We run robotics open days and school classes, and want a soft pneumatic bending finger that visitors can work themselves.
We fit it to our own demonstration benches, which carry short plastic pipes as objects.

1. Volume: 60 a year.
2. Motion: it curls to 300° from straight, and can be bent back 20° past straight.
3. Load: it holds 50 g at the tip with the finger reaching out level, supported at its root.
4. Rest: with no hand on it and no pressure, it stays hooked over a pipe lying on the bench. The pipe is NPS 3/4 schedule 40 PVC, 26.7 mm outside. Supply one piece with each finger, no longer than 80 mm.
5. Size: the finger passes through a 25 x 25 mm opening in our rig and is no longer than 120 mm when straight, not counting its air connection.
6. Air: worked by hand by one person, without electricity, compressor or gas bottle. The hand force stays under 50 N at working pressure, and the user can read how much air has been moved to within 5 mL.
7. Mass: no more than 80 g for finger and air supply together, without the pipe.
8. Tightness: the finger and its air connection hold 90 kPa.
9. Handling: the finger comes off its air supply by hand, without tools, to vent it or change it.
10. Safety: used indoors by children, so the finger itself has no hard or sharp parts.
11. Cost: aim at 150 dollars a set for parts and labour. Tooling is paid once and must make sense at this volume.
12. Maker: a small product workshop with milling, turning, printing, sheet work, plastics and rubber moulding, laser cutting and hand assembly. It buys from ordinary catalogue suppliers.

The designer's answer:

**What the bench asks of the finger**

1. The load is worst with the finger out straight. The finger is turned underside up, so that its curl lifts the load. I allow 30 g for the finger and take a length of 103 mm, with the first bend 13.5 mm from the root. The moment there is (0.050 + 0.015) kg x 9.81 x 89.5 mm = 57 N mm. Every later bend carries less.

2. I don't use the full 120 mm. The lever would grow to 106.5 mm and the finger to about 35 g, so the first bend would need 71 N mm. The section chosen below gives 76.

**Curling 300° on thumb pressure**

3. A strip that can't stretch runs along the underside, and the air lengthens the side above it. A plain rubber tube over such a strip loses. With its roof 17.25 mm above the strain layer, 300° lengthens the roof by 5.24 x 17.25 = 90 mm. The bending length is only 88 mm, so the whole roof would have to double.

4. I therefore cut the upper side into twelve chambers at 8 mm pitch, with eleven slots between them. Facing walls swell and push their neighbours apart. At full curl a slot turns 27° on average; with half as many slots each would turn twice that.

5. Each cavity is 17 mm wide and 14 mm high, inside a section 21 mm wide and 19 mm high. Its middle lies 8.25 mm above the strain layer. I estimate that 70% of the thrust reaches the next chamber. At 55 kPa that gives 0.7 x 0.055 x 238 mm² x 8.25 = 76 N mm, against the 57 needed.

6. A spine of 4 x 1.2 mm joins the roofs. It stretches as the finger curls and helps it to return. It puts 4.8 mm² of rubber in the way of the curl, where a full roof 2 mm thick would put 42 mm².

**Staying hooked with no hand on it**

7. A finger moulded straight needs about 27 kPa, by estimate, to hold an arch over the pipe. Piston friction of about 5 N on a 670 mm² bore holds only 7 kPa, so it would slip off when the user lets go. I mould the arch in, 75° from root to tip. Pressure curls it further and suction opens it; I estimate 12 kPa of suction for straight.

8. The arch isn't even. The root sits level with an air supply that lies on the bench, so the first three slots bend backward by 17° in all and lift the finger. The other eight bend 92° down. The underside clears the top of the pipe by less than 1 mm, and the tip stands on the bench.

9. Arching opens eight of the slots, and the third from the root stays about 1 mm wide. At a 15° slot, flat walls would stand 4.5 mm apart at half height and would push on nothing until they had swollen that far. So nine slots have hollow pads moulded on both walls, 1.1 mm thick at the face and 0.2 mm apart. They meet almost at once. The two slots nearest the root are already nearly shut and have no pads.

**Keeping the air in without clamps**

10. Body and base are both soft silicone, Shore 20A, because children handle the finger. A closed one-piece casting would need a core that is destroyed in every finger, and the cost aim rules that out. I cast the body open below and bond on a 3 mm base with fresh silicone.

11. At 90 kPa, one pitch of seam carries 76 mm² x 0.09 = 7 N on about 92 mm² of bond, or 0.07 MPa on average. Peeling from the edge is the real danger. Three ribs under each slot, on both edges of the base, key into the body and leave about 1 mm of unbroken land round the air.

12. The strain layer is a fabric mesh, 17 x 0.5 mm, cast into the base. Rubber alone would stretch, and a metal strip would put a hard edge in the finger. The mesh stops 2 mm short of each flank, so rubber covers its edges.

**Air by hand**

13. A battery pump breaks the rule on electricity. A squeeze bulb doesn't show how much air has moved. A 60 mL syringe pushes, sucks and has a scale, with ticks every 2.5 mL. The bought scale stops at 60 mL, but the plunger travels 101 mm, or 67.6 mL. The last 8 mL would go unread, so three more ticks are scribed into the barrel, 3.7 mm apart, up to 67.5 mL.

14. Its bore is 29.2 mm, or 0.67 mL for each millimetre. At 55 kPa the thumb pushes 670 mm² x 0.055 = 37 N plus about 5 N of friction. A 36 mm bore would need 56 N before friction.

15. The only hose is a 30 mm length of 8 x 12 silicone tube, Shore 70A. One end is bonded 4 mm deep in the root block. The other stretches by 30% over the syringe's 10.4 mm collar and pulls off by hand. At 90 kPa the air pushes it off with 85 mm² x 0.09 = 7.6 N; I estimate a grip of 30 N.

**Tools for 60 fingers a year**

16. Single-cavity rubber moulds suit this volume. Multi-cavity tools would stand idle.
- Chamber body: two finned halves part sideways along the spine. One comb forms all the cavities and the channel, and a pin forms the inlet. The soft casting peels off the curved comb.
- Base strip: a tray forms the ribs and the tube's bed; the mesh goes in between two layers of rubber, under a plain cover.
- Mesh: laser-cut flat, with its threads lengthwise. The laser seals the edges.
- Bought: syringe, tube, two-part silicone for the bond, and PVC pipe sawn to 65 mm.

**Order of assembly**

1. Cut the mesh and cast the base round it.
2. Cast the body, draw the pin, part the halves and peel the body off the comb from the tip.
3. Spread a thin wet film on the base and set the body on; the ribs locate it. Don't squeeze, or the channel fills.
4. Bond the tube into the root and run a bead round it. Dip the tip to cover the ends of seam and mesh with a 0.8 mm skin.
5. Scribe the last three ticks into the barrel. When the bond has set, push the tube over the syringe's collar.
6. Inflate under water and check that every chamber swells.
7. Dry the finger and hook it over its pipe.

In service, pull the tube off the syringe to vent or recharge. Patch leaks with the same silicone. The syringe is replaced whole, and the new barrel gets its three ticks too.

**Check against the brief**

- 60 a year: met by single-cavity moulds and hand bonding.
- 300° and 20° back: to be tested. I expect 300° at about 45 kPa when free.
- 50 g at the tip: to be tested with the underside up; underside down, air pressure can't lift the load. The sum gives 76 N mm against 57, but rests on the 70% share. The first slot governs and has no pads, so its walls must first swell across the gap that straightening opens. Curling against the load takes more pressure than holding it.
- Hooked at rest: to be tested. The moulded shape fits over the pipe; sag is unknown.
- Pipe piece: met, 65 mm.
- Size: met without pressure, 21 x 19 mm in section and 103 mm along the underside. The arched finger has to be threaded through the opening, tip first. The tube stands out another 26 mm.
- One person, no outside power: met, but long strokes take both hands, as the thumb pad then stands up to 118 mm from the finger flange.
- Hand force: met, 42 N with friction estimated.
- Reading: met, with 2.5 mL ticks up to 67.5 mL; the stroke ends at 67.6 mL.
- Mass: met by estimate, under 70 g: 34 g for the syringe, the 30 g allowed for the finger and about 2 g for the tube.
- 90 kPa: to be tested on seam and tube, with the finger restrained and the relief valve blocked.
- Off by hand: met, a push-on tube.
- No hard parts: met; the finger is silicone and fabric.
- Cost: not costed. The bought syringe, stock tube, reusable comb and single-cavity moulds serve it. Parts and hours, with the relief valve, must be priced against the 150 dollars before release.
- Maker: the processes are all on your list and the bought parts are catalogue types, but the mould is unproven. Its fins thin to 0.2 mm between the pads and in the two slots nearest the root, and are delicate. Cut and cast a trial fin first; if it fails, those gaps must be widened.

One risk that I don't accept:
- Safety against bursting is missed: the model has no relief valve. A free finger shouldn't go past 45 kPa, and a long stroke can exceed that and burst it in a child's hands. Never pump in a second charge. Before any finger goes to your visitors, the syringe needs a relief valve, its opening pressure found by test so that a free finger reaches 300° but can't burst, and a loaded one still holds its 50 g. Holding takes 55 x 57 / 76 = 41 kPa by my sum, close under the 45, and the 300° curl takes all of the 45; if no pressure passes all three tests, the finger must first be strengthened against bursting. Where the valve sits has to be worked out too, within the 10 g that the mass limit leaves.

Trade-offs that I accept:
- The tube is soft. If only the barrel is held, the root nods by an estimated 16° under full load, so hold the root.
- At 300° the ring is still 2 x (88 / 5.24 - 1.75) = 30 mm across inside. The finger hooks the pipe but can't wrap it tightly.

design.py (build123d, millimetres) builds the pieces and their assembly, and ends with product, the parts list, where each made piece names the folder of its shop programs. Its other words: bodies: what moves as one, the first standing still; joins: how the copies of a body hold; joints: a tree, each at 0 in the pose drawn; holds_by: the pair that keeps a setting, or hand, or load; lifted: off the floor for this move; stops: copies that meet at the end of a range; order: each copy with the way it comes from, and how far; show: about six seconds of the product at work; prop: only held or worked on; flexes: a piece that bends as the hinge; slings: cloth or cord fast to two bodies; in_place: wound, tied or threaded where it sits; yearly: how many are made in a year; spec: the ratings, loads, sizes and flows of such a product; tools: tool points with their payload.

FILE: design.py
"""Soft pneumatic bending finger (slotted PneuNet) with its hand syringe, arched over a pipe."""

import functools
import math

from build123d import *


# The finger: twelve like chambers. s runs along the mesh from the root face, n rises from the underside.
WIDTH = 21
HEIGHT = 19
PITCH = 8
ROOT_L, TIP_L = 9.5, 4.7  # from the end faces to the middles of the first and the last chamber
SLOT_FLOOR = 7.5
SLOT_W = (1, 2)  # at rest, at the floor and between the roofs
FLOOR_ROUND = 0.4  # height of a slot's round floor, as a share of its width
SPINE_W, SPINE_T = 4, 1.2
SPINE_BLEND = 0.25  # radius with which it flows into the roofs, as a share of the gap between them

STRAIGHT = (0,) * 11
ARCHED = (-9, -6, -2, 5, 9, 11, 14, 15, 15, 13, 10)
STIFF_L = 1  # the base stays straight under the middle of a chamber
SWELL_W, SWELL_H = 20.4, 10.8
SWELL_SHAPE = ((0, 1, 1, 4), (0.6, 0.9, 0.82, 3.2), (1, 0.68, 0.54, 2.6))  # shares of the rise, width and height, and fullness (2 is an ellipse)
SWOLLEN_T = 1.1
MEET_GAP = 0.2  # walls that touch are left this far apart, or they would fuse

# Air spaces
FLANK, ROOF = 2, 2
CAVITY = (3.8, 3)  # length at the seam and under the roof
CAVITY_R = 1.2
HOLLOW_W, HOLLOW_H, HOLLOW_START = 16.4, 7.4, 0.8  # the air behind a swollen wall, and its start from the chamber's middle
CHANNEL_W, CHANNEL_H = 3, 2

# Base: a strip cast round the mesh that keeps it from stretching
BASE_T = 3
MESH_N, MESH_T, MESH_W = 1.75, 0.5, 17
RIBS, RIB_PITCH = 3, 1.8  # under each slot they key the base into the body, flush with both flanks
RIB_W, RIB_H = 0.9, 2.6
RIB_DEPTH = 1.2  # leaves an unbroken land round the air
SEAL_T, SEAL_R = 0.8, 1.6  # the bond also runs over the tip as a skin, and round the sleeve as a bead
OVERLAP = 0.5  # how far ribs, slots and cores reach past a face

# Inlet: stock tube 8 x 12, set into the root block; it bends toward the syringe and is stretched over its collar
INLET_N = 8
INLET_BORE, SOCKET_L = 6, 4
GLUE_PLAY = 0.1
SLEEVE_D, SLEEVE_BORE = 12, 8
GRIP_SQUEEZE = 0.6  # drawn into the collar; stretched by 30%, the bore seals to 210 kPa and holds 30 N
FLARE_L = 5

# Syringe, 60 mL. x runs back from the barrel's front rim.
BARREL_D, BORE, BARREL_L = 32, 29.2, 132  # 0.67 mL for each mm of stroke
NOSE_L = 4.5
RIM_R = 1
LEAD_IN, EDGE_R = 0.4, 0.4
# Male Luer lock, ISO 80369-7: 6% cone, 4 at its tip, 2.1 proud of a collar with a bore of 8
LUER_D, LUER_L, LUER_TAPER, LUER_PROUD, LUER_BORE = 4, 9, 0.06, 2.1, 2.2
COLLAR_D, COLLAR_BORE, COLLAR_L = 10.4, 8, 8
FLANGE_W, FLANGE_H, FLANGE_T, FLANGE_R = 50, 34, 2, 3
FLANGE_SLANT, FLANGE_DROP = 40, 19  # the slanted flat that it lies on, and its distance from the axis
BEAD_X, BEAD_L, BEAD_BORE = 116, 2, 27.8  # keeps the plunger in
TICK_ML, TICKS, LONG_EVERY = 2.5, 27, 3  # the last three are scribed on, to the end of the stroke
TICK_W, TICK_DEPTH = 0.5, 0.2
TICK_START, TICK_ARCS = 205, (28, 46)  # degrees round from the top; short and long ticks
PISTON_X = 40  # back of the piston cap
PISTON_L, PISTON_D = 12, 28
LIPS, LIP_R, LIP_SQUEEZE = (4, 10), 1, 0.4  # from the back of the cap
HEAD_D, HEAD_L, NECK_D, NECK_L = 24, 6, 20, 3  # the button that the cap snaps over
DISC_D, DISC_T = 28.8, 2
HEAD_WALL = 1.5
STEM_D = 27.6
STEM_WALL, PLUNGER_L = 0.7, 134
PAD_D, PAD_T, VENT_D = 32, 2, 4

# Pipe, NPS 3/4 schedule 40
PIPE_D, PIPE_WALL, PIPE_CHAMFER = 26.7, 3.1, 0.3
PIPE_L = 65

# Ratings
WORK_KPA = 55
MOST_KPA = 90
PRESS_SHARE = 0.7  # of the thrust on a wall; the rest stretches the wall
PAYLOAD_KG, FINGER_KG = 0.05, 0.03
FULL_BEND, BACK_BEND = 300, 20  # from straight: at the end of the longest stroke, and under suction
DRAWN = -22  # the plunger's place when the finger is straight
NOD = 20

# How it lies
ROOT_X, ROOT_TILT = 41.5, 5
SYRINGE_AT, SYRINGE_YAW, SYRINGE_TILT = (72, 4.5), 10, 1
PIPE_AT, PIPE_YAW = (4.6, -38), 20

CHAMBERS = [ROOT_L + k * PITCH for k in range(len(STRAIGHT) + 1)]
SLOTS = [s + PITCH / 2 for s in CHAMBERS[:-1]]
FLEX_L = PITCH - STIFF_L
END_S = CHAMBERS[-1] + TIP_L
SWELL_N = (SLOT_FLOOR + HEIGHT) / 2
CAVITY_W, CAVITY_H = WIDTH - 2 * FLANK, HEIGHT - ROOF - BASE_T
GRIP_D = math.sqrt(SLEEVE_D**2 - SLEEVE_BORE**2 + COLLAR_D**2)
NOSE_SLOPE = NOSE_L / ((BARREL_D - COLLAR_D) / 2)
COLLAR_END = -NOSE_L - COLLAR_L
FLARE_X = COLLAR_END - FLARE_L
FLANGE_X = BARREL_L - FLANGE_T
HEAD_X = -NECK_L - HEAD_L
BOTTOM_X = 1  # where the piston cap's rim meets the barrel's cone
PUSH = PISTON_X - PISTON_L - BOTTOM_X
PULL = BEAD_X - PISTON_X - DISC_T


def flex(bend, run):
    """The way along the mesh over a run of one slot's flexing length."""
    if not bend:
        return Pos(X=-run)
    radius = FLEX_L / math.radians(bend)
    return Pos(Y=-radius) * Rot(Z=bend * run / FLEX_L) * Pos(Y=radius)


@functools.cache
def station(s, bends=ARCHED):
    """The finger's section at s, in side view: origin on the underside, y up through the roof, x toward the root."""
    place, done = Pos(Y=MESH_N), 0
    for slot, bend in zip(SLOTS, bends):
        start = slot - FLEX_L / 2
        if s <= start:
            break
        run = min(s - start, FLEX_L)
        place = place * Pos(X=done - start) * flex(bend, run)
        done = start + run
    return place * Pos(done - s, -MESH_N)


def spot(s, n, bends=ARCHED, ahead=0):
    """A point of the side view, n above the underside at s and ahead of that section toward the tip."""
    point = (station(s, bends) * Pos(-ahead, n)).position
    return point.X, point.Y


def section(s, bends=ARCHED):
    """The same section in space: x toward the root, y across, z up through the roof."""
    return Plane.XZ.location * station(s, bends) * Plane.XZ.location.inverse()


ROOT_TURN = Rot(Y=ROOT_TILT)
TIP_DROP = -(ROOT_TURN * section(END_S + SEAL_T)).position.Z  # the tip stands on the floor
FINGER = Pos(ROOT_X, 0, TIP_DROP) * ROOT_TURN
SYRINGE_Z = FLANGE_DROP + BARREL_L * math.sin(math.radians(SYRINGE_TILT))
SYRINGE = Pos(*SYRINGE_AT, SYRINGE_Z) * Rot(Z=SYRINGE_YAW) * Rot(Y=SYRINGE_TILT)
NOZZLE = FINGER.inverse() * SYRINGE  # the syringe as the finger's root sees it
PIPE = Pos(*PIPE_AT, PIPE_D / 2) * Rot(Z=PIPE_YAW) * Rot(X=-90)


def contour(n, bends, start=0, end=END_S):
    """The line at height n: straight under each chamber, an arc under each bent slot."""
    with BuildLine() as line:
        for slot, bend in zip(SLOTS, bends):
            if bend and start < slot < end:
                Line(spot(start, n, bends), spot(slot - FLEX_L / 2, n, bends))
                ThreePointArc(*(spot(slot + k * FLEX_L / 2, n, bends) for k in (-1, 0, 1)))
                start = slot + FLEX_L / 2
        Line(spot(start, n, bends), spot(end, n, bends))
    return line.line


def layer(low, high, width, bends, start=0, end=END_S):
    """What lies between two heights along the finger."""
    lower, upper = contour(low, bends, start, end), contour(high, bends, start, end)
    with BuildPart() as strip:
        with BuildSketch(Plane.XZ):
            with BuildLine():
                add([lower, upper])
                Line(spot(start, low, bends), spot(start, high, bends))
                Line(spot(end, low, bends), spot(end, high, bends))
            make_face()
        extrude(amount=width / 2, both=True)
    return strip.part


def slot_wall(bend):
    """Foot and top of a slot's wall, as (x, n) from the slot's middle. A slot that is bent backward shuts."""
    chamber = Pos(Y=MESH_N) * flex(bend, FLEX_L / 2).inverse() * Pos(STIFF_L / 2, -MESH_N)
    ends = [(chamber * Pos((w - PITCH) / 2, n)).position for w, n in zip(SLOT_W, (SLOT_FLOOR, HEIGHT))]
    return [Vector(max(end.X, MEET_GAP / 2), end.Y) for end in ends]


def swells(bend):
    """Whether the air has room to swell the walls of this slot."""
    return bend != 0 and slot_wall(bend)[1].X > MEET_GAP


def oval(width, height, fullness):
    """Points round a full oval."""
    turns = [math.radians(a) for a in range(0, 360, 15)]
    reach = [(abs(math.cos(t)) ** fullness + abs(math.sin(t)) ** fullness) ** (-1 / fullness) for t in turns]
    return [(r * math.cos(t) * width / 2, r * math.sin(t) * height / 2) for t, r in zip(turns, reach)]


def swelling(bend, width, height, sunk=MEET_GAP / 2, wall=0):
    """A cushion on both walls of a slot. It starts sunk into the chamber, and is flat where it meets its neighbour."""
    foot, top = slot_wall(bend)
    lean = math.degrees(math.atan2(top.X - foot.X, top.Y - foot.Y))
    start = (foot + top) / 2 + Vector(sunk, 0).rotate(Axis.Z, -lean)
    with BuildPart() as cushions:
        for rise, across, high, fullness in SWELL_SHAPE:
            x = start.X + rise * (MEET_GAP / 2 + wall - start.X)
            with BuildSketch(Plane(Pos(x, 0, start.Y) * Rot(Y=lean * (1 - rise)) * Plane.YZ.location)):
                with BuildLine():
                    Spline(oval(width * across, height * high, fullness), periodic=True)
                make_face()
        loft()
        mirror(about=Plane.YZ)
    return cushions.part


def slot_room(bend):
    """The open room of one slot: a wedge with a round floor, less the spine's link and the swollen walls."""
    foot, top = slot_wall(bend)
    floor, mouth = foot + (top - foot).normalized() * FLOOR_ROUND * 2 * foot.X, top + (top - foot).normalized() * OVERLAP
    blend = SPINE_BLEND * 2 * top.X
    cushions = swelling(bend, SWELL_W, SWELL_H) if swells(bend) else None
    with BuildPart() as room:
        with BuildSketch(Plane.XZ):
            with BuildLine():
                Polyline(floor, mouth, (-mouth.X, mouth.Y), (-floor.X, floor.Y))
                ThreePointArc((-floor.X, floor.Y), (0, foot.Y), floor)
            make_face()
        extrude(amount=WIDTH / 2 + OVERLAP, both=True)
        with BuildSketch(Plane.XY.offset(top.Y - SPINE_T)):
            Rectangle(PITCH, SPINE_W + 2 * blend)
            with GridLocations(0, SPINE_W + WIDTH, 1, 2):
                RectangleRounded(2 * top.X + MEET_GAP, WIDTH, blend, mode=Mode.SUBTRACT)
        extrude(amount=2 * SPINE_T, mode=Mode.SUBTRACT)
        if cushions:
            add(cushions, mode=Mode.SUBTRACT)
    return room.part


@functools.cache
def ribs(bends):
    """Three under each slot, along both edges of the base."""
    places = [station(slot + (k - (RIBS - 1) / 2) * RIB_PITCH, bends) * Pos(Y=BASE_T + RIB_H) for slot in SLOTS for k in range(RIBS)]
    with BuildPart() as keys:
        with BuildSketch(Plane.XZ.offset(WIDTH / 2)):
            with Locations(places):
                Rectangle(RIB_W, RIB_H + OVERLAP, align=(Align.CENTER, Align.MAX))
        extrude(amount=-RIB_DEPTH)
        mirror(about=Plane.XZ)
    return keys.part


def cavity():
    """The tapered air space of one chamber; it stands on the seam and runs on straight below it."""
    foot_l, top_l = CAVITY
    with BuildPart() as air:
        with BuildSketch(Plane.XY.offset(-OVERLAP)):
            RectangleRounded(foot_l, CAVITY_W, CAVITY_R)
        extrude(amount=OVERLAP + CAVITY_H)
        with BuildSketch(Plane.XZ):
            Polygon((foot_l / 2, 0), (foot_l / 2, CAVITY_H), (top_l / 2, CAVITY_H), align=None)
            mirror(about=Plane.YZ)
        extrude(amount=CAVITY_W / 2, both=True, mode=Mode.SUBTRACT)
    return air.part


@functools.cache
def air_space(bends):
    """Twelve cavities, the hollows of their swollen walls, and the channel that joins them under the slots."""
    channel = layer(BASE_T - OVERLAP / 2, BASE_T + CHANNEL_H, CHANNEL_W, bends, CHAMBERS[0], CHAMBERS[-1])
    cavities = [section(s, bends) * Pos(Z=BASE_T) * cavity() for s in CHAMBERS]
    sunk = (PITCH - sum(SLOT_W) / 2) / 2 - HOLLOW_START
    hollows = [section(slot, bends) * swelling(bend, HOLLOW_W, HOLLOW_H, sunk, SWOLLEN_T) for slot, bend in zip(SLOTS, bends) if swells(bend)]
    with BuildPart() as air:
        add([channel, *cavities, *hollows])
    return air.part


def inlet(proud=0):
    """The sleeve's socket in the root block, and the bore from it to the first cavity."""
    with BuildPart() as way_in:
        for d, depth in ((SLEEVE_D + GLUE_PLAY, SOCKET_L), (INLET_BORE, ROOT_L)):
            with BuildSketch(Plane.YZ.offset(proud)):
                with Locations((0, INLET_N)):
                    Circle(d / 2)
            extrude(amount=-proud - depth)
    return way_in.part


@functools.cache
def body_outside(bends):
    """Root block, chambers, spine and tip wall, with the slots between them and the pockets for the base's ribs."""
    roofs = [spot(slot, slot_wall(bend)[1].Y, bends, way * slot_wall(bend)[1].X) for slot, bend in zip(SLOTS, bends) for way in (-1, 1)]
    rooms = [section(slot, bends) * slot_room(bend) for slot, bend in zip(SLOTS, bends)]
    seam, pockets = contour(BASE_T, bends), ribs(bends)
    with BuildPart() as body:
        with BuildSketch(Plane.XZ):
            with BuildLine():
                add(seam)
                Polyline(spot(0, BASE_T, bends), spot(0, HEIGHT, bends), *roofs, spot(END_S, HEIGHT, bends), spot(END_S, BASE_T, bends))
            make_face()
        extrude(amount=WIDTH / 2, both=True)
        add([*rooms, pockets], mode=Mode.SUBTRACT)
    return body.part


def make_chamber_body(bends=ARCHED):
    """One casting from root block to tip, with the spine; it is open toward the base."""
    outside, air, way_in = body_outside(bends), air_space(bends), inlet()
    with BuildPart() as body:
        add(outside)
        add([air, way_in], mode=Mode.SUBTRACT)
    return body.part


def make_strain_mesh(bends=ARCHED):
    """Open weave that bends but does not stretch. It is cut flat, as long as the finger."""
    return layer(MESH_N - MESH_T / 2, MESH_N + MESH_T / 2, MESH_W, bends)


@functools.cache
def base_outside(bends):
    """The strip with its ribs and a shallow bed for the sleeve."""
    strip, keys, bed = layer(0, BASE_T, WIDTH, bends), ribs(bends), inlet()
    with BuildPart() as base:
        add([strip, keys])
        add(bed, mode=Mode.SUBTRACT)
    return base.part


def make_base_strip(bends=ARCHED):
    """Closes the cavities from below; it is cast round the mesh."""
    outside, mesh = base_outside(bends), make_strain_mesh(bends)
    with BuildPart() as base:
        add(outside)
        add(mesh, mode=Mode.SUBTRACT)
    return base.part


def make_tip_seal():
    """The tip is dipped in the bond, which covers the ends of seam and mesh; x points into the finger."""
    with BuildPart() as seal:
        with BuildSketch(Plane.YZ):
            Rectangle(WIDTH, HEIGHT, align=(Align.CENTER, Align.MIN))
        extrude(amount=-SEAL_T)
    return seal.part


def sleeve_shape(neck_d, grip_d):
    """Outside or bore of the sleeve: the end in the socket, a free length, a flare, and the grip on the collar."""
    with BuildPart() as shape:
        with BuildSketch(Plane.YZ):
            with Locations((0, INLET_N)):
                Circle(neck_d / 2)
        with BuildSketch(Plane(NOZZLE * Plane.YZ.offset(FLARE_X).location)):
            Circle(neck_d / 2)
        loft()
        with BuildSketch(Plane.YZ):
            with Locations((0, INLET_N)):
                Circle(neck_d / 2)
        extrude(amount=-SOCKET_L)
        with BuildSketch(Plane(NOZZLE)):
            with BuildLine():
                Polyline((FLARE_X, neck_d / 2), (FLARE_X, 0), (-NOSE_L, 0), (-NOSE_L, grip_d / 2), (COLLAR_END, grip_d / 2))
                Spline((COLLAR_END, grip_d / 2), (FLARE_X, neck_d / 2), tangents=((-1, 0), (-1, 0)))
            make_face()
        revolve(axis=Axis.X.located(NOZZLE))
    return shape.part


def make_inlet_seal():
    """A bead of the bond round the sleeve, where it leaves the root block."""
    outside, rim = sleeve_shape(SLEEVE_D, GRIP_D), INLET_N + SLEEVE_D / 2 + SEAL_R
    with BuildPart() as seal:
        with BuildSketch(Plane.XZ):
            Polygon((0, INLET_N), (2 * SEAL_R, INLET_N), (2 * SEAL_R, rim - 2 * SEAL_R), (0, rim), align=None)
        revolve(axis=Axis((0, 0, INLET_N), (1, 0, 0)))
        add(outside, mode=Mode.SUBTRACT)
    return seal.part


def make_sleeve():
    """A cut length of straight tube, drawn as it sits: set into the root block, and stretched over the syringe's collar."""
    outside, bore = sleeve_shape(SLEEVE_D, GRIP_D), sleeve_shape(SLEEVE_BORE, COLLAR_D - GRIP_SQUEEZE)
    with BuildPart() as sleeve:
        add(outside)
        add(bore, mode=Mode.SUBTRACT)
    return sleeve.part


def cone_x(r):
    """Place of the barrel's inner cone at radius r."""
    return BOTTOM_X - (PISTON_D / 2 - r) * NOSE_SLOPE


def make_barrel():
    """Syringe barrel with Luer lock, scale, retaining bead and finger flange."""
    tip = COLLAR_END - LUER_PROUD
    floor = tip + LUER_L
    with BuildPart() as barrel:
        with BuildSketch() as wall:
            Polygon((tip, LUER_BORE / 2), (cone_x(LUER_BORE / 2), LUER_BORE / 2), (cone_x(BORE / 2), BORE / 2),
                    (BEAD_X, BORE / 2), (BEAD_X, BEAD_BORE / 2), (BEAD_X + BEAD_L, BORE / 2),
                    (BARREL_L - LEAD_IN, BORE / 2), (BARREL_L, BORE / 2 + LEAD_IN), (BARREL_L, BARREL_D / 2), (0, BARREL_D / 2),
                    (-NOSE_L, COLLAR_D / 2), (COLLAR_END + LEAD_IN, COLLAR_D / 2), (COLLAR_END, COLLAR_D / 2 - LEAD_IN),
                    (COLLAR_END, COLLAR_BORE / 2), (floor, COLLAR_BORE / 2),
                    (floor, (LUER_D + LUER_TAPER * LUER_L) / 2), (tip, LUER_D / 2), align=None)
            fillet(wall.vertices().group_by(Axis.Y)[-1].sort_by(Axis.X)[0], RIM_R)
        revolve(axis=Axis.X)
        with BuildSketch(Plane.YZ.offset(FLANGE_X)) as flange:
            Rectangle(FLANGE_W, FLANGE_H)
            for slant in (FLANGE_SLANT, -FLANGE_SLANT):
                Rectangle(2 * FLANGE_W, 2 * FLANGE_DROP, rotation=slant, mode=Mode.INTERSECT)
            fillet(flange.vertices(), FLANGE_R)
            Circle(BARREL_D / 2, mode=Mode.SUBTRACT)
        extrude(amount=FLANGE_T)
        step = TICK_ML * 1000 / (math.pi * BORE**2 / 4)
        zero = BOTTOM_X + PISTON_L - LIPS[-1]
        for arc, long in zip(TICK_ARCS, (False, True)):
            with BuildSketch(Plane.XZ.rotated((TICK_START, 0, 0))):
                with Locations([(zero + k * step, BARREL_D / 2) for k in range(TICKS + 1) if (k % LONG_EVERY == 0) == long]):
                    Rectangle(TICK_W, 2 * TICK_DEPTH)
            revolve(axis=-Axis.X, revolution_arc=arc, mode=Mode.SUBTRACT)
    return barrel.part


def button():
    """Half section of the plunger's head."""
    return [(HEAD_X - NOSE_SLOPE * NECK_D / 2, 0), (HEAD_X, NECK_D / 2), (-NECK_L - LEAD_IN, HEAD_D / 2),
            (-NECK_L, HEAD_D / 2), (-NECK_L, NECK_D / 2), (0, NECK_D / 2)]


def make_plunger():
    """Hollow round stem with button, stop disc and thumb pad; x runs back from the disc's front."""
    pad_x, hollow = PLUNGER_L - PAD_T, NECK_D / 2 - HEAD_WALL
    with BuildPart() as plunger:
        with BuildSketch() as wall:
            Polygon(*button(), (0, DISC_D / 2), (DISC_T, DISC_D / 2), (DISC_T, STEM_D / 2), (pad_x, STEM_D / 2),
                    (pad_x, PAD_D / 2), (PLUNGER_L, PAD_D / 2), (PLUNGER_L, VENT_D / 2), (pad_x, VENT_D / 2),
                    (pad_x, STEM_D / 2 - STEM_WALL), (DISC_T, STEM_D / 2 - STEM_WALL), (DISC_T, hollow),
                    (HEAD_X + HEAD_WALL, hollow), (HEAD_X + HEAD_WALL - NOSE_SLOPE * hollow, 0), align=None)
            fillet(wall.vertices().group_by(Axis.Y)[-1], EDGE_R)
        revolve(axis=Axis.X)
    return plunger.part


def make_piston_cap():
    """Rubber cap with two sealing lips; its cone matches the barrel's."""
    nose = -PISTON_L - NOSE_SLOPE * (PISTON_D - LUER_D) / 2
    with BuildPart() as cap:
        with BuildSketch():
            Polygon(*button(), (0, PISTON_D / 2), (-PISTON_L, PISTON_D / 2), (nose, LUER_D / 2), (nose, 0), align=None)
            with Locations([(-x, (BORE + LIP_SQUEEZE) / 2 - LIP_R) for x in LIPS]):
                Circle(LIP_R)
        revolve(axis=Axis.X)
    return cap.part


def make_pipe():
    """The prop that the finger arches over."""
    with BuildPart() as pipe:
        with BuildSketch():
            Circle(PIPE_D / 2)
            Circle(PIPE_D / 2 - PIPE_WALL, mode=Mode.SUBTRACT)
        extrude(amount=PIPE_L)
        chamfer(pipe.edges().filter_by(GeomType.CIRCLE), PIPE_CHAMFER)
    return pipe.part


if __name__ == "__main__":
    assembly = Compound(children=[
        FINGER * make_chamber_body(),  # Chamber body-1
        FINGER * make_base_strip(),  # Base strip-1
        FINGER * make_strain_mesh(),  # Strain mesh-1
        FINGER * section(END_S) * make_tip_seal(),  # Tip seal-1
        FINGER * make_sleeve(),  # Sleeve-1
        FINGER * make_inlet_seal(),  # Inlet seal-1
        SYRINGE * Rot(X=-FLANGE_SLANT) * make_barrel(),  # Barrel-1
        SYRINGE * Pos(X=PISTON_X) * make_plunger(),  # Plunger-1
        SYRINGE * Pos(X=PISTON_X) * make_piston_cap(),  # Piston cap-1
        PIPE * make_pipe(),  # Pipe-1
    ])


def point(place):
    return [round(v, 3) for v in place.position]


def way(place, axis):
    return [round(v, 6) for v in (place * Pos(axis.direction)).position - place.position]


ARCH = sum(ARCHED)
TIP = FINGER * section(END_S)
UP = FINGER * section(CHAMBERS[7])
# The slots carry the load in series, so the first one governs: held out straight, payload and finger ask 57 N mm of its 76.
LEVER = END_S + SEAL_T - SLOTS[0]
ASKED = (PAYLOAD_KG + FINGER_KG / 2) * 9.81 * LEVER
TORQUE = PRESS_SHARE * WORK_KPA / 1000 * CAVITY_W * CAVITY_H * (BASE_T + CAVITY_H / 2 - MESH_N)
MILKY = {"material": "silicone", "finish": "translucent #efe3d0 silicone"}
CLEAR = {"material": "silicone", "finish": "translucent #c9d0cc silicone"}
BOND = "liquid platinum-cure silicone, two-part"
SYRINGE_NAME = "syringe 60 mL, Luer lock"

product = {
    "name": "Soft pneumatic bending finger",
    "yearly": 60,
    "pieces": {
        "Chamber body": {"folder": "chamber_body", **MILKY},  # platinum-cure, Shore 20A
        "Base strip": {"folder": "base_strip", **CLEAR},  # the same, of the clear grade
        "Strain mesh": {"folder": "strain_mesh", "material": "fabric", "finish": "translucent #efe3d0 fabric"},
        "Tip seal": {"bought": f"{BOND}, 0.4 g", **CLEAR},
        "Inlet seal": {"bought": f"{BOND}, 0.1 g", **CLEAR},
        "Sleeve": {"bought": "silicone tube 8 x 12, Shore 70A, cut to 30", **CLEAR},
        "Barrel": {"bought": SYRINGE_NAME, "material": "PP", "finish": "clear #aeb8be plastic", "grams": 18},
        "Plunger": {"bought": SYRINGE_NAME, "material": "PP", "finish": "white plastic", "grams": 11},
        "Piston cap": {"bought": SYRINGE_NAME, "material": "rubber", "finish": "#7f8b96 rubber", "grams": 5},
        "Pipe": {"bought": "PVC pipe NPS 3/4 schedule 40, 65 long", "material": "PVC", "finish": "#f7e8d2 plastic", "prop": True},
    },
    "bodies": {"syringe": ["Barrel-1"], "plunger": ["Plunger-1", "Piston cap-1"], "root": ["Inlet seal-1"], "tip": ["Tip seal-1"]},
    # The glue is the bond: fresh platinum-cure silicone, which sets cold into both castings.
    "joins": [
        ["Base strip-1", "Strain mesh-1", "overmould"],
        ["Chamber body-1", "Base strip-1", "glue"],
        *([copy, casting, "glue"] for copy in ("Sleeve-1", "Inlet seal-1", "Tip seal-1") for casting in ("Chamber body-1", "Base strip-1")),
        ["Inlet seal-1", "Sleeve-1", "glue"],
        ["Sleeve-1", "Barrel-1", "press"],  # stretched on by hand, and pulled off to vent or recharge
        ["Piston cap-1", "Plunger-1", "snap"],
    ],
    # A hand on the plunger is the only power: there is no controller, motor, wire or valve.
    # The whole ranges of sleeve and curl need the finger lifted off floor and pipe.
    "joints": [
        # The lips' friction holds about 7 kPa; above that a thumb holds the plunger
        {"name": "plunger", "type": "slide", "on": "syringe", "moves": "plunger", "at": point(SYRINGE * Pos(X=PISTON_X)),
         "axis": way(SYRINGE, -Axis.X), "range": [-PULL, PUSH], "holds_by": ["Piston cap-1", "Barrel-1"]},
        # The sleeve bends every way along its free length, and springs back
        {"name": "sleeve", "type": "hinge", "on": "syringe", "moves": "root", "at": point(SYRINGE * Pos(X=FLARE_X)),
         "axis": [0, -1, 0], "range": [-NOD, NOD], "flexes": "Sleeve-1", "holds_by": "load", "lifted": True},
        {"name": "curl", "type": "hinge", "on": "root", "moves": "tip", "at": point(FINGER * section(SLOTS[6]) * Pos(Z=MESH_N)),
         "axis": [0, -1, 0], "range": [-BACK_BEND - ARCH, FULL_BEND - ARCH], "flexes": "Chamber body-1", "holds_by": "load", "lifted": True},
    ],
    "tools": [{"on": "Tip seal-1", "at": point(TIP), "payload_kg": PAYLOAD_KG}],
    "stops": [{"joint": "plunger", "at": PUSH, "between": ["Piston cap-1", "Barrel-1"]},
              {"joint": "plunger", "at": -PULL, "between": ["Plunger-1", "Barrel-1"]}],
    "slings": [[copy, "root", "tip"] for copy in ("Base strip-1", "Strain mesh-1")],
    "order": [
        {"put": ["Strain mesh-1"]},
        {"put": ["Base strip-1"], "in_place": "poured"},
        {"put": ["Chamber body-1"], "from": way(UP, Axis.Z), "travel": 40},
        {"put": ["Sleeve-1"], "from": way(FINGER, Axis.X), "travel": 15},
        {"put": ["Inlet seal-1", "Tip seal-1"], "in_place": "poured"},
        {"put": ["Barrel-1", "Plunger-1", "Piston cap-1"], "from": way(SYRINGE, Axis.X), "travel": 20},
        {"put": ["Pipe-1"], "from": way(PIPE, -Axis.Z), "travel": PIPE_L},
    ],
    "show": [
        {"move": {"plunger": DRAWN, "curl": -ARCH, "sleeve": -10}, "seconds": 1.8},
        {"move": {"plunger": 0, "curl": 0, "sleeve": 0}, "seconds": 1.8},
        {"move": {"plunger": 6, "curl": 31, "sleeve": -7.7}, "seconds": 1.2},
        {"move": {"plunger": 0, "curl": 0, "sleeve": 0}, "seconds": 1.2},
    ],
    "spec": {"grams": 60,  # an estimate for finger and syringe, without the pipe
             "work": [{"drive": "curl", "by": "fluid", "out": "curl", "travel": BACK_BEND + FULL_BEND,
                       "newtons": round(ASKED), "rated": round(TORQUE)}],
             "loads": [{"in": "Chamber body-1", "bar": MOST_KPA / 100}],
             "flows": [{"of": "air", "bar": MOST_KPA / 100, "in": point(SYRINGE * Pos(X=PUSH / 2)),
                        "out": point(FINGER * section(CHAMBERS[-1]) * Pos(Z=SWELL_N)), "bore": CHANNEL_H}]},
}
